We keep getting asked for a tall arched cabinet in the rattan style, for living rooms and bedrooms: open shelves above, drawers for small things below. Customers want something that looks woven and bent by hand but works like proper furniture. Plan on 400 a year, middle of the market. It has to fit in 900 mm of wall and under 2,000 mm of height, and come no more than 550 mm out from the wall, handles included. Two people carry it upstairs in one piece, so 50 kg at most.

Each shelf carries 15 kg and sags no more than 4 mm. At least two shelves must take the usual storage basket, 300 high, 300 wide and 280 deep. The drawers take A4 paper lying flat and 5 kg each. They open at least 200 mm with a pull of no more than 30 N when full, and they come out for cleaning without tools. People yank them, so the stop takes 200 N, and someone will lean on the handle of an open, full drawer with another 200 N. When a drawer is open I want to see wood and cane, not metal hardware. Children pull on shelves: it must stay up with 250 N forward anywhere along the top shelf. Wall studs are at 406 mm centres, and skirting boards are up to 30 mm thick.

We're an ordinary furniture workshop: sawing, routing, turning, steam bending, caning, upholstery and lacquering. We can buy timber, board, poles, cane, metalwork, plastic parts and standard hardware.

## Design

**What the room and the contents ask**

Height settles the stack. Three drawer rows at 182 mm bring the lowest shelf to about 700 mm. Two basket openings at a 362 mm pitch follow, then a half-round top. That comes to 1,813 mm; a third basket opening would make it 2,175 mm.

The worst loads are not the books. They are a hand leaning on an open drawer, a drawer yanked against its stop, and a child pulling at the top shelf. The last gives 250 N × 1.42 m = 355 N·m forward. The empty cabinet resists with about 430 N × 0.19 m = 82 N·m, so it cannot be made safe by its own weight.

**Two bent poles make the outline**

Front and rear arches are each one 28 mm pole, running from foot to foot. I considered straight legs with a separate half-circle on top, which would need only short stock. The joints would fall at 1,410 mm, where the top shelf and the wall ties load the frame. An 8 mm dowel there has (8/28)³, about 2%, of the pole's bending section. The single pole is 4.03 m long but has no joint.

The poles are solid bamboo. Rattan bends more readily but is less stiff, and the rear shelf rails cross 776 mm without a prop. Half a shelf's load on one gives 75 N × 776 / 8 = 7.3 N·m, or about 4 MPa after its rebate is cut.

Side rails of 22 mm join the arches 382 mm apart. Each rail end is coped to the pole it meets, so it cannot twist, then glued, screwed and lashed with 5 mm binding cane. The cane covers the screw heads and tightens as it dries. At the shoulders there is no lashing, so the spacers between the arches are dowelled.

**Two columns of drawers, not one**

Full-width drawers would save six runners and the middle poles. But at the same load per width each would hold 10 kg, and with its own weight need about 26 N just to start and some 46 N near the stop. Two columns halve that. Each drawer is 279 × 345 × 119 mm inside, so A4 lies in it lengthwise.

Twin centre poles divide the columns. They also prop the front shelf rails at mid-span and stand on the bottom rail, with a bent U-brace below taking load to the floor. The U-brace is 18 mm thick and has the tightest bend, 90 mm, five times its thickness.

**A square drawer case inside a round frame**

Runners fixed directly to poles would inherit every variation in pole diameter, and the drawers have only 1 mm of side play. So the runners are built into a case on the bench: two beech posts in the middle and 9 mm plywood sides. The case then goes into the frame as a unit, and its sides brace the frame from front to back. The 6 mm plywood back stops sideways racking, and crossed diagonals hold the feet square.

Steel slides would run more easily, but they show when a drawer is open and add six bought pairs. I use waxed beech runners. A full drawer weighs about 70 N, so at a friction of 0.2 it starts at 14 N. Near the stop its overhang and the pull itself, which acts above the runners, also press its tail up. With 240 mm of travel that would be about 49 N, and the pull 0.2 × (70 + 2 × 49) = 34 N. The stop therefore comes at 210 mm, where the tail presses up with about 27 N and the pull is 0.2 × (70 + 2 × 27) = 25 N.

**Leaning on an open drawer**

At 210 mm out, the tail bears upward 166 mm behind the runner's nose. The handle is about 240 mm in front of it. A 200 N lean therefore lifts the tail with 200 × 240 / 166 = 289 N, plus some 20 N from the full drawer's weight, shared by two sides.

The runner above takes this lift. Over the top drawers, beech kickers do. The outer kickers are glued and screwed to the case sides and stay 2 mm clear of the deck, so they don't prise it up. The inner ones are glued under the deck.

**A stop that a finger can release**

A beech button on the inside of the drawer's back overlaps a stop rail by 12 mm. Turned a quarter, it passes underneath. With 200 N in the middle of its 279 mm span, the 30 × 18 mm rail sees 200 × 279 / 4 / 2,700 mm³ = 5 MPa, which is low for beech. The button's tail is longer than its nose, so it hangs upright if its screw slackens. It is 20 mm thick, to take the screw's head under a beech plug; the plug must be drilled out to tighten the screw.

**Shelves, weave and wall ties**

Each deck is 9 mm plywood under a 1 mm woven mat, glued into rebates in the front and rear rails. Doubling the thickness of decks and back would add about 9 kg and break the mass limit.

One length of cane webbing covers both sides and the roof. Its edges are glued and nailed between slim beads and flat cover strips, so no cut end shows. On a round bead the glue would hold only along a line, so each bead has a flat nearly 5 mm wide.

Two stainless steel ties, 406 mm apart, run level from the top shelf's rear rail to brackets on the studs. The gap behind the back is 36 mm, which lets the cabinet stand clear of a skirting board. Behind each end of the top shelf a short length of 28 mm pole fills this gap. It is glued to the back, screwed through it into the rail, and bears on the wall.

**Making 400 a year**

This volume pays for jigs and bending forms, not for special tooling.

- **Poles:** sawn, coped and drilled in jigs. Arches, U-brace and curved beads are steamed and bent in one plane, the beads after their flats are routed.
- **Plywood and beech:** sawn and routed from stock thicknesses, with round inside corners where the cutter turns.
- **Split cane strips:** sawn, and mitred where they frame a panel. The two long cover strips are steamed and bent.
- **Bought:** webbing, woven mat, binding cane, screws, brads, dowels, plugs, glides, brackets and ties.

Frame and drawers get clear lacquer, and the runners get wax.

**Order of assembly**

1. Lay the front arch in a jig. Add the centre poles, bottom rail and U-brace, then side rails, spacers and front shelf rails.
2. Slide in the finished drawer case from behind and screw it on.
3. Close the rear frame onto the side rails, and fit the diagonals.
4. Wind the lashings while the frame is open.
5. Glue in the decks from behind. Glue and nail on the beads, webbing and strips.
6. Slide in the drawers with their buttons turned aside, then set these upright.
7. Fit the back, brackets, wall spacers and glides. The owner fixes the wall brackets and, reaching in above the spacers, draws the ties tight until these touch the wall.

**Check against the brief**

- **Width, height:** met, 806 and 1,813 mm.
- **Depth from the wall:** met, 473 mm to the front of the handles.
- **Mass:** met, about 44 kg.
- **Shelf load and sag:** to be tested; I estimate about 2 mm at 15 kg.
- **Baskets:** met on the two lower shelves. The opening is 345 mm wide and 327 mm high between edging and lashings, with 319 mm of depth inside the edging.
- **A4, drawer travel:** met. A sheet of 210 × 297 mm lies in the 279 × 325 mm in front of the button, and the travel is 210 mm.
- **5 kg in a drawer:** met. Even if it spanned only from side to side, the 4 mm floor would see 49 N × 279 / 8 / 920 mm³ = 2 MPa, which plywood bears easily.
- **Removal without tools:** met, by the turn button. Turned aside, it passes 13 mm under the stop rail, and the drawer's back 5 mm under it.
- **Pull of 30 N:** to be tested. It starts at 14 N and reaches 0.2 × (70 + 2 × 27) = 25 N at the stop. The friction of 0.2 must still be measured on waxed beech.
- **200 N on the stop, 200 N on the handle:** to be tested. The inner kickers rely on glue alone, and the button on one 3.9 mm tapping screw.
- **250 N at the top shelf:** to be tested. Pulled at one end, the cabinet hangs on the nearer tie and the other goes slack. Without the wall spacers, the feet's friction would have to resist the twist, 250 N × 0.17 m = 43 N·m. The far spacer takes this to the wall instead, and the nearer tie carries 250 N × 0.69 / 0.52, or about 330 N. That is too much for nylon rated at 540 N, which turns brittle with age, so both are steel ties rated at 1,100 N. They lock as they are drawn; cable would have to be clamped by a hand in the 36 mm gap. Their hold in so short a loop must still be tried. Without the ties the cabinet is unsafe.
- **Skirting:** met, with 33 mm free behind the back's screw heads.
- **Studs:** met only where the wall leaves room to line up. The ties are 406 mm apart like the studs, but in 900 mm of wall the cabinet can shift just 47 mm either way to meet them. For studs beyond that, a batten screwed across two studs, to carry the wall brackets and back the wall spacers, must be worked out before release.
- **No metal in an open drawer:** met. The button's screw head and the two handle screws would show inside, and above the two lower rows so would the screw heads in the middle runners. All are sunk under beech plugs.
- **Middle-market cost:** not costed. Lashing and caning are the hand work to watch, and must be timed and priced before release.

One more weak spot is the cover strips, whose brads hold only 10 mm deep in the beads. A strip that lets go on the stairs drops 44 kg on the lower carrier, so weave and strips are glued to the beads as well. Lifting the cabinet by its weave should be part of the test.

The trial of the steel ties and the batten for other studs hold up the cabinet's release for safety, and the costing does for price.

design.py (build123d, millimetres) builds the pieces and their assembly, and ends with product, the parts list, where each made piece names the folder of its shop programs. Its other words: bodies: what moves as one, the first standing still; joins: how the copies of a body hold; joints: a tree, each at 0 in the pose drawn; holds_by: the pair that keeps a setting, or hand, or load; flexible: thin and springy; stops: copies that meet at the end of a range; order: each copy with the way it comes from, and how far; show: about six seconds of the product at work; stands: false if it is held, hung or bolted down; mounted: what a wall, door or bench holds; in_place: wound, tied or threaded where it sits; carries: the load of its use; yearly: how many are made in a year; spec: the ratings, loads, sizes and flows of such a product. Part 1 of 2:

FILE: design.py
"""Arched rattan shelving unit with three shelves and six woven drawers."""

from collections import namedtuple
from itertools import groupby
from math import asin, atan2, cos, degrees, hypot, pi, radians, sin, sqrt

from build123d import *


POLE = 28
SLIM = 22
LEG_X = 388
DEPTH = 382  # between the centres of the arches
BASE_Z = 140
PITCH, SHELF_PITCH = 182, 362
DRAWER_LEVELS = [BASE_Z + PITCH * k for k in range(3)]
SHELF_LEVELS = [BASE_Z + 3 * PITCH + SHELF_PITCH * k for k in range(3)]
LEVELS = DRAWER_LEVELS + SHELF_LEVELS
SPRING_Z = LEVELS[-1]
CROWN_Z = SPRING_Z + LEG_X
MID_Y = DEPTH / 2
SIDE_X = LEG_X - (POLE - SLIM) / 2  # side rails lie flush with the inside of the legs
SEAT = 2  # the shelf rails pass behind the centre poles, in seats this deep
RAIL_Y = POLE - SEAT
CENTRE_X = 14.5
SPACER_STEP = 45
SPACER_ANGLES = [SPACER_STEP * k for k in (1, 2, 3)]
HORN, SLIM_HORN, CROWN_HORN = 10, 6, 12  # a coped end stops this far short of the other pole's axis
PLAY = 0.2  # in glued joints
END_PLAY = 0.5  # at each end of a piece that is cut to lie between others
SIDES = (-1, 1)

# Base
BRACE_D, BRACE_R = 18, 90
BRACE_OFF = (POLE + BRACE_D) / 2  # from the axes of the legs and the bottom rail
BRACE_X, BRACE_Z = LEG_X - BRACE_OFF, BASE_Z - BRACE_OFF
BRACE_SCREW_Z = 30
CROSS_Z = 55
CROSS_Y = 8  # the diagonals start behind the U-brace
CROSS_ANGLE = degrees(atan2(DEPTH - CROSS_Y, 2 * LEG_X))
CROSS_SPAN = hypot(DEPTH - CROSS_Y, 2 * LEG_X)
CROSS_SKEW = 15  # of the front screws, to pass the U-brace
GLIDE_D, GLIDE_H, GLIDE_SINK = 18, 5, 1.5

# Fasteners
SCREW_D, CLEAR_D, PILOT_D = 4, 4.5, 3
LONG_SCREW, FRAME_SCREW, CASE_SCREW, RAIL_SCREW = 70, 55, 50, 45
BRACE_SCREW, KICKER_SCREW, PULL_SCREW = 40, 35, 30
GLIDE_SCREW_D, GLIDE_SCREW, GLIDE_PILOT_D = 3, 20, 2
BACK_SCREW_D, BACK_SCREW, BUTTON_PILOT_D = 3.9, 25, 2.7
SINK = 2  # heads lie this far under the crest of a pole
STAGGER = 3  # screws that cross pass above and below the level
SET_BACK = 5  # a shelf rail's end screws lie behind its axis, away from the side rails' ends
DOWEL_D, DOWEL_L, DOWEL_IN = 8, 40, 16
BRAD_D, BEAD_BRAD, STRIP_BRAD, BRAD_SHIFT = 1.2, 20, 15, 12
BRAD_SINK = 0.5  # the strips' brads are set under the surface
PLUG_D, PLUG_T = 10, 5  # over the screw heads that an open drawer would show

# Shelves
DECK_T, MAT_T = 9, 1
DECK_W = 742
LEDGE_Y = 7  # from a rail's axis to the wall of its rebate
LEDGE_Z = POLE / 2 - MAT_T - DECK_T
DECK_D = DEPTH - RAIL_Y - 2 * (LEDGE_Y + END_PLAY)
DECK_Y = (DEPTH + RAIL_Y) / 2
NOTCH_W, NOTCH_D, CORNER_R = 39, 10, 3  # the deck's corners clear the collars
STRIP = 11
DRAWER_TWILL, DECK_TWILL, FLOAT = 8, 10, 3  # strip widths of the woven mats, and how many a strip passes over
RELIEF, SEAM = 0.4, 0.6  # of the strips that lie on top

# Sides, roof and back
BEAD, BEAD_FLAT = 12, 0.5  # the flat's depth; the webbing is glued to it
WEB_R = SIDE_X + SLIM / 2 + 1.5  # the webbing passes over the lashings
BEAD_R = WEB_R - BEAD / 2 + BEAD_FLAT
BEAD_Y = sqrt(((POLE + BEAD) / 2) ** 2 - (BEAD_R - LEG_X) ** 2)
BEAD_L = SHELF_PITCH - SLIM - 2 * END_PLAY
SHORT_BEAD_L, END_BEAD_L = PITCH - SLIM - 4, 300  # beside the drawers, clear of the lashings
END_BEAD_Z = BASE_Z + sqrt(((SLIM + BEAD) / 2) ** 2 - (BEAD_R - SIDE_X) ** 2)
BEAD_GAP = degrees(asin((SLIM / 2 + END_PLAY) / SIDE_X))
BEAD_ARC = SPACER_STEP - 2 * BEAD_GAP
CROWN_GAP = 4  # degrees that the beads leave free on each side of the crown's middle, for its lashing
CROWN_BEAD_ARC = SPACER_STEP - BEAD_GAP - CROWN_GAP
WEB_W, WEB_T, STAKES, STAKE_W = 348, 3, 9, 4  # machine-woven cane, trimmed from a 14 inch roll
WEFT_W, WEFT_T, WEFT_PITCH = 5.5, 0.8, 6
WEB_Z = END_BEAD_Z - BEAD / 2
COVER_W, COVER_T, COVER_EDGE = 12, 2.5, 1
COVER_R, COVER_Y = WEB_R + WEB_T + COVER_T / 2, 19
END_STRIP_L = DEPTH - 2 * (COVER_Y + END_PLAY) - COVER_W
BACK_T, BACK_R, BACK_Z = 6, LEG_X + 8, BASE_Z - 10
BACK_Y = DEPTH + POLE / 2
POCKET_L, POCKET_W, POCKET_R, POCKET = 66, 26, 7, 2  # in the back, over the lashings

# Anti-tip kit. Two level ties run square to the wall from the top shelf's rear rail; the gap takes a skirting board
STUD_PITCH = 406  # wall studs at 16 inch centres
BRACKET_L, BRACKET_W, BRACKET_T, BRACKET_HOLES, LUG = 50, 20, 2, 32, 16
EYE_W, EYE_L, EYE_RIM = 9, 4, 3
TIE_W, TIE_T, WALL_GAP = 7.9, 0.25, 36
WALL_SPACER_X = 315  # as far out as the lashings allow
BRACKET_SCREW_D, BRACKET_SCREW, BRACKET_PILOT_D = 4.8, 32, 3.3
WALL_SCREW_D, WALL_SCREW = 6.3, 70

# Lashings. Each is one wet cane: its passes go round one pole and turn back on the next, where its last turns
# are wound over them as a collar. The passes are drawn as ending there
CANE_W, CANE_T, CANE_PITCH = 5, 1, 5.6
CANE_PLAY, COLLAR_LIFT = 0.1, 0.3
WRAP_R, BRACE_WRAP_R = [(d + CANE_T) / 2 + CANE_PLAY for d in (POLE, BRACE_D)]
LEG_PASSES, CENTRE_PASSES = 4, 9
COLLAR_TURNS, LONG_TURNS = 4, 5
TAIL_AT, TAIL_RUN = 17, 14  # from a leg's axis to where a pass meets the rail, and how far it runs on
SHELF_COLLAR_AT, FOOT_COLLAR_AT = 26, 50
LEAVE_SLIM, LEAVE_POLE = 42, 14  # degrees that a pass follows the leg beyond its side, on the way to a slim or a full pole
BRACE_WRAP = 60  # degrees that it follows the U-brace

# Drawers
DRAWER_X = 201.5
FRONT_W, FRONT_H = 336, 177
FRONT_Z = 19  # lower edge above the level
FRONT_Y = 8  # inner face
END_T, WALL_T, FLOOR_T, HOUSING = 15, 12, 4, 6
INNER_W, INNER_D, INNER_H = 279, 345, 119
FLOOR_Z, BOX_Z = 10, 24  # groove above the box's edge, box above the level
BOX_H = FLOOR_Z + FLOOR_T + INNER_H
TAIL = 24  # the sides run on past the back, which is housed in them
LEAD, LEAD_L = 5, 8  # the tails taper to find the runners
WALL_L = HOUSING + INNER_D + END_T + TAIL
REAR_W, REAR_H = INNER_W + 2 * HOUSING, BOX_H - 3  # the back passes under the stop rail as the drawer droops
FACE_Z = FRONT_Z + FRONT_H / 2
PULL_W, PULL_H, PULL_SIDE, PULL_T, PULL_EDGE = 117, 46, 19, 27, 3
PULL_Z = -9  # lower edge, from the middle of the front
FINGER_H, FINGER_D = 20, 19
PULL_HOLES, PULL_HOLE_Z = 64, 29  # the standard 64 mm handle centres

# Drawer case. It is built square on the bench; its plywood sides brace the frame from front to back
STROKE = 210
SLIDE_PLAY, KICK_PLAY = 1, 2
RUNNER_X, RUNNER_W, LIP_H = INNER_W / 2, 24, 8
LIP_W = RUNNER_W - WALL_T - SLIDE_PLAY
KICK_Z = BOX_Z + BOX_H + KICK_PLAY - PITCH
NOSE_Y, NOSE_Z = 18, 17  # a runner's nose reaches over the bottom rail and stops the drawer's front
CASE_X = DRAWER_X + RUNNER_X + RUNNER_W
CASE_T, CASE_D = SIDE_X - SLIM / 2 - CASE_X, 280
CASE_Z, CASE_H = BASE_Z + KICK_Z, 2 * PITCH + BOX_Z + LIP_H - KICK_Z
CASE_SCREW_YS = (MID_Y - 50, MID_Y + 50)  # behind the stop rails
POST_W, POST_T = 2 * (DRAWER_X - RUNNER_X - RUNNER_W), 28
POST_Y = (POLE + POST_T) / 2
POST_SCREW_YS, POST_SCREW_Z = (POST_Y + 4, DEPTH - POST_Y - 4), 8
POST_RELIEF_H, POST_RELIEF = 82, 2  # over the lashing at the foot of the centre poles
OUTER_END, CENTRE_END = 358, DEPTH - POLE / 2 - 1  # of the runners; the outer ones leave room to wind the lashings
KICKER_H, KICKER_L = LEDGE_Z - KICK_Z, 320
DECK_GAP = 2  # the outer kickers are fast to the case sides and clear of the deck, so that an open drawer doesn't prise it up
OUTER_KICKER_H, OUTER_KICKER_W = KICKER_H - DECK_GAP, 30
CASE_SIDE_H, KICKER_SCREW_Z = 3 * PITCH + OUTER_KICKER_H, KICK_Z + OUTER_KICKER_H / 2

# Drawer stops. The button's long tail is its grip, and hangs it upright should its screw slacken
BUTTON_W, BUTTON_T, BUTTON_NOSE, BUTTON_TAIL, BUTTON_HOLE = 20, 20, 35, 48, 4.2
BUTTON_SEAT, BUTTON_HEAD = 11, 8  # the button turns round its screw's head, which lies clear of the plug
CATCH = 12  # of the button on the stop rail
BUTTON_Z = BOX_H + KICK_PLAY + CATCH - BUTTON_NOSE
STOP_W, STOP_H, STOP_R = 30, 18, 5
STOP_Y = FRONT_Y + INNER_D - BUTTON_T - STROKE - STOP_W / 2

X, Y, Z = Vector(1, 0, 0), Vector(0, 1, 0), Vector(0, 0, 1)
ON_BASE = (Align.CENTER, Align.CENTER, Align.MIN)
Bore = namedtuple("Bore", "at along d depth sink", defaults=[0])


def polar(angle):
    """Direction in the plane of an arch."""
    return X * cos(radians(angle)) + Z * sin(radians(angle))


def level(angle):
    """Direction in plan."""
    return X * cos(radians(angle)) + Y * sin(radians(angle))


def row(count, pitch=CANE_PITCH):
    return [(k - (count - 1) / 2) * pitch for k in range(count)]


def bore(holes):
    """Each hole starts 1 mm clear of the work."""
    for h in holes:
        with Locations(Plane(h.at - h.along, z_dir=-h.along)):
            if h.sink:
                CounterSinkHole(h.d / 2, h.sink / 2 + 1, h.depth + 1, 90)
            else:
                Hole(h.d / 2, h.depth + 1)
                with Locations(Pos(Z=-h.depth - 1) * Rot(X=180)):
                    Cone(h.d / 2, 0, 0.3 * h.d, align=ON_BASE, mode=Mode.SUBTRACT)


def seat_plugs(seats):
    """Flat bores above screw heads, in a face that looks up."""
    with Locations(*seats):
        Cylinder((PLUG_D + PLAY) / 2, 2 * PLUG_T, align=ON_BASE, mode=Mode.SUBTRACT)


def cope(centre, along, d=POLE):
    return Bore(centre - along * 20, along, d, 40)


def through(centre, along, d=POLE):
    return Bore(centre - along * d / 2, along, CLEAR_D, d + 2, 2 * (SCREW_D + SINK))


def countersunk(at, along, thickness):
    return Bore(at, along, CLEAR_D, thickness + 2, 2 * SCREW_D)


def pilot(centre, along, screw, d=POLE):
    """For a screw that comes through the pole of diameter d at centre."""
    return Bore(centre + along * (d / 2 - 0.5), along, PILOT_D, screw + SINK - d + 1)


def socket(centre, along, depth):
    return Bore(centre + along * (POLE / 2 - 4), along, DOWEL_D, depth + 5)


# Screws through the arches: a point on the pole's axis and the way in
def side_screws(along):
    return [(Vector(s * SIDE_X, 0, z + STAGGER), along) for s in SIDES for z in LEVELS]


def end_screws(levels, x=LEG_X, y=0):
    return [(Vector(s * x, y, z - STAGGER), -s * X) for s in SIDES for z in levels]


CROWN_DROP = LEG_X - sqrt(LEG_X**2 - CENTRE_X**2)
CROWN_SCREWS = [(Vector(s * CENTRE_X, 0, CROWN_Z - CROWN_DROP), -Z) for s in SIDES]
FOOT_SCREWS = [(Vector(s * CENTRE_X, 0, BRACE_Z), Z) for s in SIDES]
BRACE_SCREWS = [(Vector(s * BRACE_X, 0, BRACE_SCREW_Z), s * X) for s in SIDES]
FRONT_CROSS_SCREWS = [(Vector(s * LEG_X, 0, CROSS_Z), level(90 + s * (90 - CROSS_ANGLE - CROSS_SKEW))) for s in SIDES]
REAR_CROSS_SCREWS = [(Vector(s * LEG_X, 0, CROSS_Z), level(270 - s * (90 - CROSS_ANGLE))) for s in SIDES]
POLE_SCREWS = [(Vector(s * CENTRE_X, 0, z - STAGGER), -Y) for z in SHELF_LEVELS for s in SIDES]
FRONT_POST_ZS = [z + PITCH / 2 for z in DRAWER_LEVELS[:2]]  # between the runners, where a hand has room
REAR_POST_SCREWS = [(Vector(s * CENTRE_X, 0, z), -Y) for z in DRAWER_LEVELS for s in SIDES]
CASE_SCREWS = [(Vector(s * SIDE_X, y, z), -s * X) for s in SIDES for z in DRAWER_LEVELS for y in CASE_SCREW_YS]
BRACKET_SCREW_XS = [x + dx for x in row(2, STUD_PITCH) for dx in row(2, BRACKET_HOLES)]
BACK_ARCH_SCREWS = [Z * SPRING_Z + polar(a) * LEG_X for a in (70, 110, 30, 150)]
BACK_ARCH_SCREWS += [Vector(s * LEG_X, 0, z + PITCH / 2) for s in SIDES for z in LEVELS[:-1]]
BACK_SCREWS = BACK_ARCH_SCREWS + [Z * (z - STAGGER) for z in LEVELS]
SPACERS = [Z * SPRING_Z + polar(a) * SIDE_X for a in SPACER_ANGLES]


def arch_sockets(along):
    return [Bore(at - along * POLE / 2, along, DOWEL_D, DOWEL_IN + 1) for at in SPACERS]


def glide_holes(x):
    return [Bore(Vector(s * x, 0, GLIDE_H), Z, GLIDE_PILOT_D, GLIDE_SCREW + GLIDE_SINK - GLIDE_H + 1) for s in SIDES]


FRONT_ARCH_HOLES = [
    *[through(*s) for s in side_screws(Y) + end_screws([BASE_Z]) + CROWN_SCREWS + FRONT_CROSS_SCREWS],
    *[pilot(*s, BRACE_SCREW, BRACE_D) for s in BRACE_SCREWS],
    *arch_sockets(-Y),
    *glide_holes(LEG_X),
]
REAR_ARCH_HOLES = [
    *[through(*s) for s in side_screws(-Y) + end_screws(LEVELS) + REAR_CROSS_SCREWS],
    *[Bore(at + Y * POLE / 2, -Y, PILOT_D, BACK_SCREW - BACK_T + 1) for at in BACK_ARCH_SCREWS],
    *arch_sockets(Y),
    *glide_holes(LEG_X),
]


def arch_line(radius, foot):
    Line((-radius, foot), (-radius, SPRING_Z))
    CenterArc((0, SPRING_Z), radius, 180, -180)
    Line((radius, SPRING_Z), (radius, foot))


def make_arch(holes):
    with BuildPart() as arch:
        with BuildLine(Plane.XZ):
            arch_line(LEG_X, GLIDE_H)
        with BuildSketch(Plane.XY.offset(GLIDE_H)):
            with Locations(Location((-LEG_X, 0), 240)):
                Circle(POLE / 2)
        sweep()
        bore(holes)
    return arch.part


def make_front_arch():
    return make_arch(FRONT_ARCH_HOLES)


def make_rear_arch():
    return make_arch(REAR_ARCH_HOLES)


def make_pole(d, plane, start, end, holes):
    with BuildPart() as pole:
        with BuildSketch(plane.offset(start)):
            Circle(d / 2)
        extrude(amount=end - start)
        bore(holes)
    return pole.part


SIDE_HALF, SPACER_HALF = MID_Y - HORN, MID_Y - CROWN_HORN
SIDE_COPES = [cope(Vector(LEG_X - SIDE_X, s * MID_Y, 0), -Z) for s in SIDES]
SIDE_RAIL_HOLES = SIDE_COPES + [pilot(Vector(0, s * MID_Y, STAGGER), -s * Y, FRAME_SCREW) for s in SIDES]
SPACER_HOLES = SIDE_COPES + [socket(Vector(0, s * MID_Y, 0), -s * Y, DOWEL_L - DOWEL_IN) for s in SIDES]
CASE_RAIL_HOLES = SIDE_RAIL_HOLES + [through(Y * (y - MID_Y), -X, SLIM) for y in CASE_SCREW_YS]


def side_rail_holes(side):
    return SIDE_RAIL_HOLES + [through(Vector(0, -side * (MID_Y - RAIL_Y - SET_BACK), -STAGGER), -X, SLIM)]


def make_case_rail():
    return make_pole(SLIM, Plane.ZX, -SIDE_HALF, SIDE_HALF, CASE_RAIL_HOLES)


def make_left_side_rail():
    return make_pole(SLIM, Plane.ZX, -SIDE_HALF, SIDE_HALF, side_rail_holes(-1))


def make_right_side_rail():
    return make_pole(SLIM, Plane.ZX, -SIDE_HALF, SIDE_HALF, side_rail_holes(1))


def make_spacer():
    return make_pole(SLIM, Plane.ZX, -SPACER_HALF, SPACER_HALF, SPACER_HOLES)


CENTRE_ENDS = (BASE_Z + HORN, CROWN_Z - CROWN_DROP - CROWN_HORN)


def centre_pole_holes(side):
    top, foot = Z * (CROWN_Z - CROWN_DROP - PLAY), Z * BASE_Z
    return [
        cope(top, polar(-side * degrees(asin(CENTRE_X / LEG_X)))),
        cope(foot, X),
        pilot(top, -Z, FRAME_SCREW),
        pilot(foot, Z, LONG_SCREW - BRACE_D),
        *[cope(Vector(0, RAIL_Y, z), X) for z in SHELF_LEVELS],
        *[pilot(Vector(0, RAIL_Y, z - STAGGER), -Y, RAIL_SCREW) for z in SHELF_LEVELS],
        *[Bore(Vector(0, POLE / 2, z), -Y, PILOT_D, CASE_SCREW - POST_T + 1) for z in FRONT_POST_ZS],
    ]


def make_left_centre_pole():
    return make_pole(POLE, Plane.XY, *CENTRE_ENDS, centre_pole_holes(-1))


def make_right_centre_pole():
    return make_pole(POLE, Plane.XY, *CENTRE_ENDS, centre_pole_holes(1))


# Rails across the unit lie along x, with the inside of the unit toward +y
LEG_RAIL_HALF, FRONT_RAIL_HALF = LEG_X - HORN, SIDE_X - SLIM_HORN
LEG_RAIL_HOLES = [
    *[cope(X * s * (LEG_X - PLAY), -Z) for s in SIDES],
    *[Bore(Vector(s * SIDE_X, POLE / 2, 0), -Y, SLIM, POLE / 2 - HORN + PLAY) for s in SIDES],  # room for the side rails
    *[pilot(*s, FRAME_SCREW) for s in end_screws([0])],
]
BACKED_RAIL_HOLES = LEG_RAIL_HOLES + [Bore(Vector(0, -POLE / 2, -STAGGER), Y, PILOT_D, BACK_SCREW - BACK_T + 1)]
REAR_RAIL_HOLES = BACKED_RAIL_HOLES + [through(X * s * CENTRE_X, Y) for s in SIDES]
ANCHOR_RAIL_HOLES = BACKED_RAIL_HOLES + [Bore(Vector(x, -POLE / 2, 0), Y, BRACKET_PILOT_D, BRACKET_SCREW - BRACKET_T - BACK_T) for x in BRACKET_SCREW_XS]
ANCHOR_RAIL_HOLES += [Bore(Vector(s * WALL_SPACER_X, -POLE / 2, 0), Y, PILOT_D, FRAME_SCREW + SINK - WALL_GAP - BACK_T + 1) for s in SIDES]
BOTTOM_RAIL_HOLES = LEG_RAIL_HOLES + [Bore(Vector(s * CENTRE_X, 0, -POLE / 2), Z, CLEAR_D, POLE + 2) for s in SIDES]
SHELF_RAIL_HOLES = [
    *[cope(X * s * SIDE_X, Y, SLIM) for s in SIDES],
    *[pilot(*s, RAIL_SCREW, SLIM) for s in end_screws([0], SIDE_X, SET_BACK)],
    *[through(Vector(s * CENTRE_X, 0, -STAGGER), -Y) for s in SIDES],
]


def make_rail(half, holes, rebated=False):
    with BuildPart() as rail:
        with BuildSketch(Plane.YZ):
            Circle(POLE / 2)
            if rebated:
                with Locations((LEDGE_Y, LEDGE_Z)):
                    Rectangle(POLE, POLE, align=Align.MIN, mode=Mode.SUBTRACT)
        extrude(amount=half, both=True)
        bore(holes)
    return rail.part


def make_bottom_rail():
    return make_rail(LEG_RAIL_HALF, BOTTOM_RAIL_HOLES)


def make_rear_rail():
    return make_rail(LEG_RAIL_HALF, REAR_RAIL_HOLES)


def make_rear_shelf_rail():
    return make_rail(LEG_RAIL_HALF, BACKED_RAIL_HOLES, rebated=True)


def make_anchor_rail():
    return make_rail(LEG_RAIL_HALF, ANCHOR_RAIL_HOLES, rebated=True)


def make_shelf_rail():
    return make_rail(FRONT_RAIL_HALF, SHELF_RAIL_HOLES, rebated=True)


BRACE_HOLES = [through(*s, BRACE_D) for s in FOOT_SCREWS + BRACE_SCREWS] + glide_holes(BRACE_X)


def make_u_brace():
    with BuildPart() as brace:
        with BuildLine(Plane.XZ):
            FilletPolyline((-BRACE_X, GLIDE_H), (-BRACE_X, BRACE_Z), (BRACE_X, BRACE_Z), (BRACE_X, GLIDE_H), radius=BRACE_R)
        with BuildSketch(Plane.XY.offset(GLIDE_H)):
            with Locations((-BRACE_X, 0)):
                Circle(BRACE_D / 2)
        sweep()
        bore(BRACE_HOLES)
    return brace.part


# A diagonal lies along x from its front end; the second one is the first turned over
CROSS_ENDS = (6, CROSS_SPAN - HORN)

CROSS_LEG = level(-90 - CROSS_ANGLE) * CROSS_Y
DIAGONAL_HOLES = [
    cope(CROSS_LEG, -Z),
    cope(CROSS_LEG + level(-CROSS_ANGLE) * (BRACE_OFF + 3), -Z, 25),  # room for the U-brace and the start of its bend
    cope(X * CROSS_SPAN, -Z),
    pilot(CROSS_LEG, level(CROSS_SKEW), FRAME_SCREW),
    pilot(X * CROSS_SPAN, -X, FRAME_SCREW),
]


def make_diagonal():
    with BuildPart() as diagonal:
        add(make_pole(POLE, Plane.YZ, *CROSS_ENDS, DIAGONAL_HOLES))
        with Locations((CROSS_SPAN / 2, 0, 0)):
            Box(4 * POLE, POLE + PLAY, POLE, rotation=(0, 0, -2 * CROSS_ANGLE), align=ON_BASE, mode=Mode.SUBTRACT)
    return diagonal.part


def deck_plan():
    with BuildSketch() as plan:
        Rectangle(DECK_W, DECK_D)
        with GridLocations(DECK_W, DECK_D, 2, 2):
            RectangleRounded(2 * NOTCH_W, 2 * NOTCH_D, CORNER_R, mode=Mode.SUBTRACT)
    return plan.sketch


def make_deck():
    with BuildPart() as deck:
        extrude(deck_plan(), amount=DECK_T)
    return deck.part


def weft_on_top(i, j):
    """Diamond twill: over three, under three, mirrored about both middle lines."""
    return (abs(i) + abs(j)) // FLOAT % 2 == 0


def twill_cells(size, twill):
    reach = int(size / 2 / twill + 0.5)
    return range(-reach, reach + 1)

def twill_floats(width, height, twill):
    """Each stretch of strip that lies on top, the weft's along x and the warp's along y."""
    def span(first, last, size):
        return max((first - 0.5) * twill, -size / 2) + SEAM / 2, min((last + 0.5) * twill, size / 2) - SEAM / 2

    for weft, along, across in ((True, width, height), (False, height, width)):
        for line in twill_cells(across, twill):
            for on_top, run in groupby(twill_cells(along, twill), lambda k: weft_on_top(k, line) == weft):
                run = list(run)
                (x0, x1), (y0, y1) = (span(run[0], run[-1], along), span(line, line, across))[::1 if weft else -1]
                if on_top and min(x1 - x0, y1 - y0) > SEAM:
                    yield Solid.make_box(x1 - x0, y1 - y0, RELIEF, Plane((x0, y0, MAT_T - RELIEF)))


def make_mat(width, height, twill, outline):
    """Woven mat, pressed onto its board and trimmed with it; its rim lies flat under the strips."""
    field = (width - 2 * STRIP, height - 2 * STRIP)
    with BuildPart() as mat:
        extrude(outline, amount=MAT_T)
        with Locations((0, 0, MAT_T)):
            Box(*field, 2 * RELIEF, mode=Mode.SUBTRACT)
    return mat.part + list(twill_floats(*field, twill))


def make_deck_mat():
    return make_mat(DECK_W, DECK_D, DECK_TWILL, deck_plan())


PULL_SCREWS = [(s * PULL_HOLES / 2, PULL_Z + PULL_HOLE_Z) for s in SIDES]


def make_drawer_mat():
    return make_mat(FRONT_W, FRONT_H, DRAWER_TWILL, Rectangle(FRONT_W, FRONT_H)) - [Pos(*at) * Cylinder(CLEAR_D / 2, 3 * MAT_T) for at in PULL_SCREWS]


def make_strip(length):
    """Half-round split cane along x, mitred toward +y."""
    with BuildPart() as strip:
        with BuildSketch(Plane.YZ):
            Circle(STRIP / 2)
            Rectangle(STRIP, STRIP, align=(Align.CENTER, Align.MAX), mode=Mode.SUBTRACT)
        extrude(amount=length / 2, both=True)
        with BuildSketch():
            Trapezoid(length + STRIP, 2 * STRIP, 45)
        extrude(amount=STRIP, mode=Mode.INTERSECT)
    return strip.part


def make_long_edging():
    return make_strip(DECK_W)


def make_short_edging():
    return make_strip(DECK_D)


def make_long_border():
    return make_strip(FRONT_W)


def make_short_border():
    return make_strip(FRONT_H)


def bead_section(x=0):
    """Round, with its flat toward +x."""
    with Locations((x, 0)):
        Circle(BEAD / 2)
    with Locations((x + BEAD / 2 - BEAD_FLAT, 0)):
        Rectangle(BEAD, BEAD, align=(Align.MIN, Align.CENTER), mode=Mode.SUBTRACT)


def make_bead(length):
    with BuildPart() as bead:
        with BuildSketch():
            bead_section()
        extrude(amount=length)
    return bead.part


def make_straight_bead():
    return make_bead(BEAD_L)


def make_short_bead():
    return make_bead(SHORT_BEAD_L)


def make_end_bead():
    return make_bead(END_BEAD_L)


def make_curved_bead(arc=BEAD_ARC):
    with BuildPart() as bead:
        with BuildSketch():
            bead_section(BEAD_R)
        revolve(axis=-Axis.Y, revolution_arc=arc)
    return bead.part


def make_crown_bead():
    return make_curved_bead(CROWN_BEAD_ARC)


STAKE_YS = row(STAKES, (WEB_W - 2 * STAKE_W) / (STAKES - 1))


def make_cane_webbing():
    """One length over both sides and the roof: flat weft woven over and under upright stakes."""
    middle, swing = WEB_R + WEB_T / 2, (WEB_T - WEFT_T) / 2
    with BuildPart() as stakes:
        with BuildSketch(*[Plane.XZ.offset(y) for y in STAKE_YS]):
            with BuildLine():
                arch_line(middle, WEB_Z)
            trace(line_width=WEB_T - 2 * WEFT_T - 0.1)
        extrude(amount=STAKE_W / 2, both=True)
    with BuildPart() as weft:
        with BuildSketch():
            wave = [((-1) ** k * swing, y + s * STAKE_W) for k, y in enumerate(STAKE_YS) for s in SIDES]
            Polygon(*[(x + WEFT_T / 2, y) for x, y in wave], *[(x - WEFT_T / 2, y) for x, y in wave[::-1]], align=None)
        extrude(amount=WEFT_W / 2, both=True)
    side_rows, roof_rows = int((SPRING_Z - WEB_Z - WEFT_W / 2) / WEFT_PITCH), int(pi * middle / WEFT_PITCH)
    rows = [on_arch(0) * Pos(Z=-k * WEFT_PITCH) for k in range(side_rows, 0, -1)]
    rows += [on_arch(180 * k / roof_rows) for k in range(roof_rows)]
    rows += [on_arch(180) * Pos(Z=k * WEFT_PITCH) for k in range(side_rows + 1)]
    return Compound(stakes.solids() + [p * Pos(X=middle) * Rot(Z=180 * k) * weft.solid() for k, p in enumerate(rows)])


def make_cover_strip():
    with BuildPart() as cover:
        with BuildLine(Plane.XZ):
            arch_line(COVER_R, WEB_Z)
        with BuildSketch(Plane.XY.offset(WEB_Z)):
            with Locations((-COVER_R, 0)):
                RectangleRounded(COVER_T, COVER_W, COVER_EDGE)
        sweep()
    return cover.part


def make_end_strip():
    with BuildPart() as strip:
        with BuildSketch(Plane.XZ):
            RectangleRounded(COVER_T, COVER_W, COVER_EDGE)
        extrude(amount=END_STRIP_L / 2, both=True)
    return strip.part


BACK_HOLES = [(at.X, at.Z) for at in BACK_SCREWS] + [(s * WALL_SPACER_X, SPRING_Z) for s in SIDES]
BACK_BRACKET_HOLES, BRACKET_CLEAR_D = [(x, SPRING_Z) for x in BRACKET_SCREW_XS], 5.5


def make_back():
    with BuildPart() as back:
        with BuildSketch():
            with BuildLine():
                arch_line(BACK_R, BACK_Z)
                Line((BACK_R, BACK_Z), (-BACK_R, BACK_Z))
            make_face()
            with Locations(*BACK_HOLES):
                Circle(CLEAR_D / 2, mode=Mode.SUBTRACT)
            with Locations(*BACK_BRACKET_HOLES):
                Circle(BRACKET_CLEAR_D / 2, mode=Mode.SUBTRACT)
        extrude(amount=BACK_T)
        with BuildSketch():
            with Locations(*[(s * BACK_R, z) for s in SIDES for z in LEVELS]):
                RectangleRounded(2 * POCKET_L, POCKET_W, POCKET_R)
        extrude(amount=POCKET, mode=Mode.SUBTRACT)
    return back.part


# A lashing is drawn about the pole that it passes round, which lies on z, with the outside of the unit toward +x and -y
Seat = namedtuple("Seat", "at along out d run", defaults=[TAIL_RUN])  # where a pass meets the next pole: its axis, and the side that the pass lies on


def tail(seat, shift):
    """Both ends of a pass's run along a pole, shifted round it toward +z."""
    r = (seat.d + CANE_T) / 2 + CANE_PLAY
    out = seat.out * cos(shift / r) + Z * sin(shift / r)
    return [Plane(seat.at + out * r + seat.along * k, x_dir=out, z_dir=seat.along) for k in (0, seat.run)]


def across(angle, r):
    """The section of a pass that runs clockwise."""
    return Plane(level(angle) * r, x_dir=level(angle), z_dir=level(angle - 90))


def make_pass(place, start, moves, tails, r=WRAP_R):
    """Runs clockwise from the angle start, and on into a tail at each end. A move is a length, or an angle and a radius."""
    with BuildLine() as path:
        at, way = level(start) * r, level(start - 90)
        for move in moves:
            leg = JernArc(at, way, move[1], -move[0]) if isinstance(move, tuple) else Line(at, at + way * move)
            at, way = leg @ 1, leg % 1
    ends = [Plane(place * end.location) for end in (across(start, r).reverse(), Plane(at, x_dir=Z.cross(way), z_dir=way))]
    with BuildPart() as cane:
        with BuildSketch(ends[0]):
            Rectangle(CANE_T, CANE_W)
        sweep(path=path.wire().moved(place))
        for end, run in zip(ends, tails):
            if run:
                with BuildSketch(end, *run):
                    Rectangle(CANE_T, CANE_W)
                loft(ruled=True)
    return cane.part


def make_collar(d, turns):
    r = (d + CANE_T) / 2 + CANE_PLAY + COLLAR_LIFT
    with BuildPart() as collar:
        with BuildLine():
            Helix(CANE_PITCH, turns * CANE_PITCH, r, (0, 0, CANE_W / 2))
        with BuildSketch(Plane.XZ):
            with Locations((r, CANE_W / 2)):
                Rectangle(CANE_T, CANE_W)
        sweep(is_frenet=True)
    return collar.part


def collared(passes, seat, turns=COLLAR_TURNS):
    collar = make_collar(seat.d, turns)
    with BuildPart() as lashing:
        with Locations(Plane(seat.at, x_dir=Z, z_dir=seat.along)):
            add(collar)
        add(passes)
    return lashing.part


def make_lashing(start, moves, first, last, turns=COLLAR_TURNS):
    """The passes run from the first seat to the last, where the collar is wound."""
    return collared([make_pass(Pos(Z=z), start, moves, [tail(first, z), tail(last, z)]) for z in row(LEG_PASSES)], last, turns)


def to_brace(apart=BRACE_OFF):
    """Lean and length of the straight from a pole to the U-brace."""
    lean = asin((WRAP_R - BRACE_WRAP_R) / apart)
    return degrees(lean), apart * cos(lean)


SIDE_SEAT = Seat(Vector(SIDE_X - LEG_X, TAIL_AT), Y, X, SLIM)
RAIL_SEAT = Seat(-X * TAIL_AT, -X, -Y, POLE)


def make_side_lashing():
    return make_lashing(LEAVE_SLIM, [(LEAVE_SLIM + 180 + LEAVE_POLE, WRAP_R)], SIDE_SEAT, SIDE_SEAT._replace(out=-X))


def make_corner_lashing():
    return make_lashing(LEAVE_SLIM, [(LEAVE_SLIM + 90 + LEAVE_POLE, WRAP_R)], SIDE_SEAT, RAIL_SEAT, LONG_TURNS)


def make_shelf_lashing():
    crook = 4  # radius at which the passes turn onto the shelf rail
    moves = [(LEAVE_SLIM + 180, WRAP_R), RAIL_Y - WRAP_R - crook, (-90, crook)]
    return make_lashing(LEAVE_SLIM, moves, SIDE_SEAT, RAIL_SEAT._replace(at=Vector(-SHELF_COLLAR_AT, RAIL_Y)))


def make_cross_lashing():
    return make_lashing(90 + LEAVE_POLE, [(180 + 2 * LEAVE_POLE, WRAP_R)], RAIL_SEAT._replace(out=Y), RAIL_SEAT)


def make_foot_lashing(side):
    """Round the leg and the U-brace, which here begins to bend away, onto both sides of the diagonal."""
    along, behind = level(180 - CROSS_ANGLE), level(90 - CROSS_ANGLE)
    first = Seat(Y * CROSS_Y + along * 4, along, behind, POLE, FOOT_COLLAR_AT + TAIL_RUN)
    last = Seat(Y * CROSS_Y + along * FOOT_COLLAR_AT, along, -behind, POLE)
    passes = []
    for z in row(LEG_PASSES):
        bent = asin((CROSS_Z + side * z - BRACE_Z + BRACE_R) / BRACE_R)
        apart = BRACE_OFF + BRACE_R * (1 - cos(bent))
        lean, brace = to_brace(apart)[0], Pos(-apart, 0, z) * Rot(Y=-side * degrees(bent))
        meet = Plane(brace * across(-90 - lean, BRACE_WRAP_R).location)
        passes += [make_pass(Pos(Z=z), LEAVE_SLIM, [(LEAVE_SLIM + 90 + lean, WRAP_R)], [tail(first, z), [meet]]),
                   make_pass(brace, -90 - lean, [(BRACE_WRAP, BRACE_WRAP_R)], [[], tail(last, z)], BRACE_WRAP_R)]
    return collared(passes, last)


def make_left_foot_lashing():
    return make_foot_lashing(-1)


def make_right_foot_lashing():
    return make_foot_lashing(1)


def twin_tail(z, out):
    """On the centre poles, which lie along -x; between their crests the passes run flat."""
    crest = max(-CENTRE_X, min(z, CENTRE_X))
    return tail(RAIL_SEAT._replace(at=Vector(-TAIL_AT, 0, crest), out=out), z - crest)


def make_twin_lashing(passes):
    r = WRAP_R + COLLAR_LIFT
    with BuildPart() as half_turn:
        add(make_collar(POLE, 0.5))
        with BuildSketch(Plane.XZ):
            with Locations((-r, (CANE_PITCH + CANE_W) / 2)):
                Rectangle(CANE_T, CANE_W)
        extrude(amount=2 * CENTRE_X)
    with BuildPart() as lashing:
        with Locations(Plane((-TAIL_AT, 0, CENTRE_X), x_dir=-Y, z_dir=-X)):
            with Locations(*[Pos(0, -2 * CENTRE_X * (k % 2), k * CANE_PITCH / 2) * Rot(Z=180 * k) for k in range(2 * LONG_TURNS)]):
                add(half_turn.part)
        add(passes)
    return lashing.part


def make_centre_lashing():
    """Round the bottom rail and the U-brace."""
    lean, span = to_brace()
    moves = [(LEAVE_POLE + lean, WRAP_R), span, (180 - 2 * lean, BRACE_WRAP_R), span, (LEAVE_POLE + lean, WRAP_R)]
    return make_twin_lashing([make_pass(Pos(Z=z), 90 + LEAVE_POLE, moves, [twin_tail(z, Y), twin_tail(z, -Y)]) for z in row(CENTRE_PASSES)])


def make_crown_lashing():
    """Round the arch; the middle passes come from the crown's spacer."""
    passes = []
    for z in row(CENTRE_PASSES):
        start, first = (LEAVE_SLIM, tail(SIDE_SEAT, z)) if abs(z) < CENTRE_X else (90, twin_tail(z, Y))
        place = Pos(X=-LEG_X) * Rot(Y=-degrees(z / LEG_X)) * Pos(X=LEG_X)
        passes.append(make_pass(place, start, [(start + 90, WRAP_R)], [first, twin_tail(z, -Y)]))
    return make_twin_lashing(passes)


def stop_notch(x, foot):
    with Locations((x, foot)):
        RectangleRounded(STOP_W + PLAY, 2 * STOP_H, STOP_R, mode=Mode.SUBTRACT)


def runner_holes(side, centre):
    """A centre runner is screwed to the posts; an outer one takes the screws that come through rail and case side."""
    if centre:
        return [countersunk(Vector(-side * y, POST_SCREW_Z, RUNNER_W - PLUG_T), -Z, RUNNER_W) for y in POST_SCREW_YS]
    return [Bore(Vector(-side * y, 0, RUNNER_W), -Z, PILOT_D, RUNNER_W + 2) for y in CASE_SCREW_YS]


def make_runner(side, centre=False):
    """Lies on its outer face, with y up. Its underside is the kicker of the drawer below."""
    end = CENTRE_END if centre else OUTER_END
    with BuildPart() as runner:
        with BuildSketch():
            with Locations((-side * (FRONT_Y + end) / 2, KICK_Z)):
                Rectangle(end - FRONT_Y, BOX_Z + LIP_H - KICK_Z, align=(Align.CENTER, Align.MIN))
            with Locations((0, KICK_Z)):
                RectangleRounded(2 * NOSE_Y, 2 * (NOSE_Z - KICK_Z), STOP_R, mode=Mode.SUBTRACT)
            stop_notch(-side * STOP_Y, KICK_Z)
        extrude(amount=RUNNER_W)
        with Locations((0, BOX_Z, LIP_W)):
            Box(3 * DEPTH, LIP_H, RUNNER_W, align=(Align.CENTER, Align.MIN, Align.MIN), mode=Mode.SUBTRACT)
        bore(runner_holes(side, centre))
        if centre:
            seat_plugs([h.at for h in runner_holes(side, centre)])
    return runner.part


def make_left_runner():
    return make_runner(-1)


def make_right_runner():
    return make_runner(1)


def make_left_centre_runner():
    return make_runner(-1, centre=True)


def make_right_centre_runner():
    return make_runner(1, centre=True)


def make_kicker(middle=DECK_Y, length=KICKER_L, height=KICKER_H, width=RUNNER_W, holes=()):
    """Lies on its side, with y up."""
    with BuildPart() as kicker:
        with BuildSketch():
            with Locations((middle, KICK_Z)):
                Rectangle(length, height, align=(Align.CENTER, Align.MIN))
            stop_notch(STOP_Y, KICK_Z)
        extrude(amount=width)
        bore(holes)
    return kicker.part


KICKER_PILOTS = [Bore(Vector(y, KICKER_SCREW_Z, OUTER_KICKER_W), -Z, PILOT_D, OUTER_KICKER_W) for y in CASE_SCREW_YS]


def make_outer_kicker():
    return make_kicker(MID_Y, CASE_D, OUTER_KICKER_H, OUTER_KICKER_W, KICKER_PILOTS)


def make_stop_rail():
    with BuildPart() as rail:
        with BuildSketch(Plane.YZ):
            RectangleRounded(STOP_W, STOP_H, STOP_R)
        extrude(amount=RUNNER_X + RUNNER_W, both=True)
    return rail.part


KICKER_SCREWS = [countersunk(Vector(y - MID_Y, SHELF_LEVELS[0] + KICKER_SCREW_Z, CASE_T), -Z, CASE_T) for y in CASE_SCREW_YS]
CASE_SIDE_HOLES = KICKER_SCREWS + [Bore(Vector(y - MID_Y, z, CASE_T), -Z, CLEAR_D, CASE_T + 2) for y in CASE_SCREW_YS for z in DRAWER_LEVELS]


def make_case_side():
    with BuildPart() as side:
        with Locations((0, CASE_Z)):
            Box(CASE_D, CASE_SIDE_H, CASE_T, align=(Align.CENTER, Align.MIN, Align.MIN))
        bore(CASE_SIDE_HOLES)
    return side.part


# A post lies with the face that meets the poles up, at z = 0
POST_PILOTS = [Bore(Vector(s * POST_W / 2, z + POST_SCREW_Z, POLE / 2 - POST_SCREW_YS[0]), -s * X, PILOT_D, CASE_SCREW + PLUG_T - RUNNER_W + 1) for s in SIDES for z in DRAWER_LEVELS]
FRONT_POST_SCREWS = [countersunk(Vector(s * CENTRE_X, z, -POST_T), Z, POST_T) for z in FRONT_POST_ZS for s in SIDES]
FRONT_POST_HOLES = POST_PILOTS + FRONT_POST_SCREWS
REAR_POST_HOLES = POST_PILOTS + [Bore(Vector(at.X, at.Z), -Z, PILOT_D, CASE_SCREW + SINK - POLE + 0.5) for at, _ in REAR_POST_SCREWS]


def make_front_post():
    with BuildPart() as post:
        board(POST_W, CASE_H, POST_T, CASE_Z)
        with Locations((0, CASE_Z, -POST_RELIEF)):
            Box(POST_W, POST_RELIEF_H, POST_RELIEF, align=(Align.CENTER, Align.MIN, Align.MIN), mode=Mode.SUBTRACT)
        bore(FRONT_POST_HOLES)
    return post.part


def make_rear_post():
    with BuildPart() as post:
        board(POST_W, CASE_H, POST_T, CASE_Z)
        bore(REAR_POST_HOLES)
    return post.part


# Drawer boards lie flat, inner face up at z = 0
BOX_FOOT = BOX_Z - FACE_Z
GROOVE_W = FLOOR_T + PLAY
WALL_X = (INNER_W + WALL_T) / 2
HOUSING_TOP = BOX_FOOT + BOX_H + CORNER_R + 1


def floor_groove(length, foot, x=0):
    with Locations((x, foot + FLOOR_Z + FLOOR_T / 2, -HOUSING)):
        Box(length, GROOVE_W, HOUSING, align=ON_BASE, mode=Mode.SUBTRACT)


def board(length, height, thickness, foot=0):
    with Locations((0, foot, 0)):
        Box(length, height, thickness, align=(Align.CENTER, Align.MIN, Align.MAX))


def make_drawer_front():
    with BuildPart() as front:
        board(FRONT_W, FRONT_H, END_T, -FRONT_H / 2)
        with BuildSketch():
            with Locations(*[(s * WALL_X, HOUSING_TOP) for s in SIDES]):
                RectangleRounded(WALL_T + PLAY, FRONT_H, CORNER_R, align=(Align.CENTER, Align.MAX))
        extrude(amount=-HOUSING, mode=Mode.SUBTRACT)
        floor_groove(2 * WALL_X, BOX_FOOT)
        bore([countersunk(Vector(*at, -PLUG_T), -Z, END_T) for at in PULL_SCREWS])
        seat_plugs([(*at, -PLUG_T) for at in PULL_SCREWS])
    return front.part


REAR_HOUSING_X = (WALL_L - END_T) / 2 - TAIL
SIDE_GROOVE = WALL_L - TAIL - END_T / 2  # from the front end into the back's housing

def make_drawer_side(side):
    with BuildPart() as wall:
        board(WALL_L, BOX_H, WALL_T)
        tip = wall.faces().sort_by(Axis.X, reverse=side > 0)[-1]
        chamfer(tip.edges().sort_by(Axis.Z)[:3], LEAD, LEAD_L, reference=tip)
        with Locations((-side * REAR_HOUSING_X, BOX_H / 2, -HOUSING)):
            Box(END_T + PLAY, BOX_H, HOUSING, align=ON_BASE, mode=Mode.SUBTRACT)
        floor_groove(SIDE_GROOVE, 0, side * (WALL_L - SIDE_GROOVE) / 2)
    return wall.part


def make_left_drawer_side():
    return make_drawer_side(-1)


def make_right_drawer_side():
    return make_drawer_side(1)


def make_drawer_back():
    with BuildPart() as back:
        board(REAR_W, REAR_H, END_T)
        floor_groove(REAR_W, 0)
        with Locations((0, BUTTON_Z)):
            Hole(BUTTON_PILOT_D / 2)
    return back.part


FLOOR_W, FLOOR_D = INNER_W + 2 * (HOUSING - END_PLAY), INNER_D + 2 * (HOUSING - END_PLAY)


def make_drawer_bottom():
    with BuildPart() as bottom:
        Box(FLOOR_W, FLOOR_D, FLOOR_T, align=ON_BASE)
    return bottom.part


PULL_PILOT = PULL_SCREW + PLUG_T - END_T - MAT_T + 1


def pull_outline():
    with BuildSketch() as outline:
        with BuildLine():
            Polyline((-PULL_W / 2, PULL_SIDE), (-PULL_W / 2, 0), (PULL_W / 2, 0), (PULL_W / 2, PULL_SIDE))
            ThreePointArc((PULL_W / 2, PULL_SIDE), (0, PULL_H), (-PULL_W / 2, PULL_SIDE))
        make_face()
        fillet(outline.vertices(), PULL_EDGE + 1)
    return outline.sketch

def make_pull():
    with BuildPart() as pull:
        extrude(pull_outline(), amount=PULL_T)
        fillet(pull.edges().group_by(Axis.Z)[-1], PULL_EDGE)
        Box(2 * PULL_W, 2 * FINGER_H, FINGER_D, align=ON_BASE, mode=Mode.SUBTRACT)
        bore([Bore(Vector(x, PULL_HOLE_Z, 0), Z, PILOT_D, PULL_PILOT) for x, _ in PULL_SCREWS])
    return pull.part


def make_turn_button():
    with BuildPart() as button:
        with BuildSketch():
            with Locations((0, (BUTTON_NOSE - BUTTON_TAIL) / 2)):
                SlotOverall(BUTTON_NOSE + BUTTON_TAIL, BUTTON_W, rotation=90)
            Circle(BUTTON_HOLE / 2, mode=Mode.SUBTRACT)
        extrude(amount=BUTTON_T)
        with Locations((0, 0, BUTTON_SEAT)):
            Cylinder(BUTTON_HEAD / 2, BUTTON_T, align=ON_BASE, mode=Mode.SUBTRACT)
        seat_plugs([(0, 0, BUTTON_T - PLUG_T)])
    return button.part


def make_turned(*profile):
    with BuildPart() as part:
        with BuildSketch(Plane.XZ):
            Polygon(*profile, align=None)
        revolve(axis=Axis.Z)
    return part.part


def make_screw(length, d=SCREW_D):
    r = d / 2
    return make_turned((0, 0), (0, -length), (0.15, -length), (r, 1.2 * d - length), (r, -r), (2 * r, 0))


def make_pan_screw(length=BACK_SCREW, d=BACK_SCREW_D):
    r = d / 2
    return make_turned((0, -length), (0.1 * d, -length), (r, 0.8 * d - length), (r, 0), (0.95 * d, 0), (0.95 * d, 0.48 * d), (0.63 * d, 0.83 * d), (0, 0.83 * d))


def make_brad(length):
    return make_turned((0, 0), (0, -length), (BRAD_D / 2, BRAD_D - length), (BRAD_D / 2, 0))


def make_dowel():
    r = DOWEL_D / 2 - 0.03
    return make_turned((0, 0), (r - 1, 0), (r, 1), (r, DOWEL_L - 1), (r - 1, DOWEL_L), (0, DOWEL_L))


def make_plug():
    return make_turned((0, 0), (PLUG_D / 2, 0), (PLUG_D / 2, PLUG_T), (0, PLUG_T))


def make_glide():
    r, hole, sink = GLIDE_D / 2, GLIDE_SCREW_D / 2 + 0.2, GLIDE_SCREW_D + GLIDE_SINK
    return make_turned((sink, 0), (r - 1, 0), (r, 1), (r, GLIDE_H), (hole, GLIDE_H), (hole, sink - hole))


def make_bracket():
    """The outer holes are for the unit, the middle one for a stud; the tie goes through the lug."""
    with BuildPart() as bracket:
        with BuildSketch():
            Rectangle(BRACKET_L, BRACKET_W)
            Circle(WALL_SCREW_D / 2 + 0.2, mode=Mode.SUBTRACT)
            with GridLocations(BRACKET_HOLES, 0, 2, 1):
                Circle(BRACKET_CLEAR_D / 2, mode=Mode.SUBTRACT)
        extrude(amount=BRACKET_T)
        with BuildSketch(Plane.XZ.offset(-BRACKET_W / 2)):
            Trapezoid(BRACKET_L, LUG, 45, align=(Align.CENTER, Align.MIN))
            with Locations((0, LUG - EYE_RIM - EYE_L / 2)):
                Rectangle(EYE_W, EYE_L, mode=Mode.SUBTRACT)
        extrude(amount=BRACKET_T)
    return bracket.part


def make_wall_spacer():
    """A length of pole that bears on the wall."""
    return make_pole(POLE, Plane.XY, 0, WALL_GAP, [Bore(Z * WALL_GAP, -Z, CLEAR_D, WALL_GAP + 2, 2 * (SCREW_D + SINK))])


def make_wall_tie():
    """Drawn tight through the eyes of two brackets."""
    span, height = WALL_GAP - 2 * (LUG - EYE_RIM), 3 * BRACKET_T
    with BuildPart() as tie:
        with BuildSketch(Plane.YZ):
            RectangleRounded(span + 2 * TIE_T, height + 2 * TIE_T, BRACKET_T + TIE_T)
            with Locations((0, height / 2)):
                Rectangle(TIE_W, TIE_W, align=(Align.CENTER, Align.MIN))
            RectangleRounded(span, height, BRACKET_T, mode=Mode.SUBTRACT)
        extrude(amount=TIE_W / 2, both=True)
    return tie.part


# Places
def driven(at, along, y=0):
    return Plane(at + Y * y, z_dir=-along).location


def sunk(screws, y=0, d=POLE):
    return [driven(at - along * (d / 2 - SINK), along, y) for at, along in screws]


def on_arch(angle, y=0):
    return Pos(0, y, SPRING_Z) * Rot(Y=-angle)


def framed(width, height, angles):
    """The mitred strips round a panel."""
    return [Rot(Z=a) * Pos(0, (STRIP - (width if a % 180 else height)) / 2) for a in angles]


def on_legs(heights, rear=False):
    """Left and right at each height; the lashings are drawn for the right front leg."""
    return [Pos(s * LEG_X, DEPTH * rear, z) * Rot(X=180 * rear) * Rot(Y=90 - 90 * s) for z in heights for s in SIDES]


def beside(side, drawers):
    """Places of the runners on that side of the drawers."""
    return [d * Pos(X=side * (RUNNER_X + RUNNER_W)) * Rot(Z=-90 * side) * UPRIGHT for d in drawers]


def kickers(outward, width):
    """Places over the outer (1) or inner (-1) sides of the top drawers."""
    return [d * Pos(outward * s * (RUNNER_X + RUNNER_W - width / 2) - width / 2, 0, PITCH) * Rot(Z=90) * UPRIGHT for s, d in zip(SIDES, DRAWERS[4:])]


def placed(piece, places):
    return [p * piece for p in places]


UPRIGHT = Rot(X=90)  # a flat piece stood up, its face to the front
INWARD = Rot(Z=180) * UPRIGHT
DRAWERS = [Pos(s * DRAWER_X, 0, z) for z in DRAWER_LEVELS for s in SIDES]
FACES = [d * Pos(0, FRONT_Y - END_T, FACE_Z) * UPRIGHT for d in DRAWERS]
WALLS = {s: [d * Pos(s * INNER_W / 2, FRONT_Y - HOUSING + WALL_L / 2, BOX_Z) * Rot(Z=-90 * s) * UPRIGHT for d in DRAWERS] for s in SIDES}
BUTTONS = [d * Pos(0, FRONT_Y + INNER_D, BOX_Z + BUTTON_Z) * UPRIGHT for d in DRAWERS]
PULL_HEADS = [p * Pos(x, y, PLUG_T - END_T) * Rot(X=180) for p in FACES for x, y in PULL_SCREWS]
RUNNER_PLACES = {(s, centre): beside(s, DRAWERS[(s > 0) != centre::2]) for centre in (False, True) for s in SIDES}
RUNNER_HEADS = [p * Pos(h.at) for s in SIDES for p in RUNNER_PLACES[s, True] for h in runner_holes(s, True)]
FRONT_POST = Pos(Y=POLE / 2) * UPRIGHT
CASE_SIDES = [Pos(s * CASE_X, MID_Y, 0) * Rot(Z=90 * s) * UPRIGHT for s in SIDES]
GLIDES = [Pos(s * x, y) for x, y in ((LEG_X, 0), (BRACE_X, 0), (LEG_X, DEPTH)) for s in SIDES]
BRACKETS = [Pos(x, BACK_Y + BACK_T, SPRING_Z) * INWARD for x in row(2, STUD_PITCH)]
WALL_BRACKETS = [p * Pos(Z=WALL_GAP) * Rot(Y=180) for p in BRACKETS]
WALL_SPACERS = [Pos(s * WALL_SPACER_X, BACK_Y + BACK_T, SPRING_Z) * INWARD for s in SIDES]
DECKS = [Pos(0, DECK_Y, z + LEDGE_Z) for z in SHELF_LEVELS]
DIAGONALS = [Pos(0, CROSS_Y, CROSS_Z) * Rot(Y=a) * Pos(-LEG_X, 0, 0) * Rot(Z=CROSS_ANGLE) for a in (0, 180)]
BEAD_YS = (BEAD_Y, DEPTH - BEAD_Y)
# Two brads hold each bead on its arch, and two more the strip over it; x points out of the unit
BRAD_SPOTS = [Pos(Z=low + f * (high - low) - SPRING_Z) * on_arch(a) for a in (180, 0) for low, high in zip(LEVELS, LEVELS[1:]) for f in (0.2, 0.8)]
BRAD_SPOTS += [on_arch(a + f * SPACER_STEP) for a in [0] + SPACER_ANGLES for f in (0.2, 0.8)]
END_SPOTS = [Pos(0, MID_Y + y, END_BEAD_Z) * Rot(Z=a) for a in (180, 0) for y in STAKE_YS[1::3]]
BEAD_BRADS = [p * driven(X * BEAD_R - way * BEAD / 2, way, y) for y, way in zip(BEAD_YS, (-Y, Y)) for p in BRAD_SPOTS]
BEAD_BRADS += [p * Pos(BEAD_R, BRAD_SHIFT, BEAD / 2) for p in END_SPOTS]
STRIP_HEAD = X * (COVER_R + COVER_T / 2 - BRAD_SINK)
STRIP_BRADS = [p * driven(STRIP_HEAD + Z * BRAD_SHIFT, -X, y) for p in BRAD_SPOTS for y in BEAD_YS]
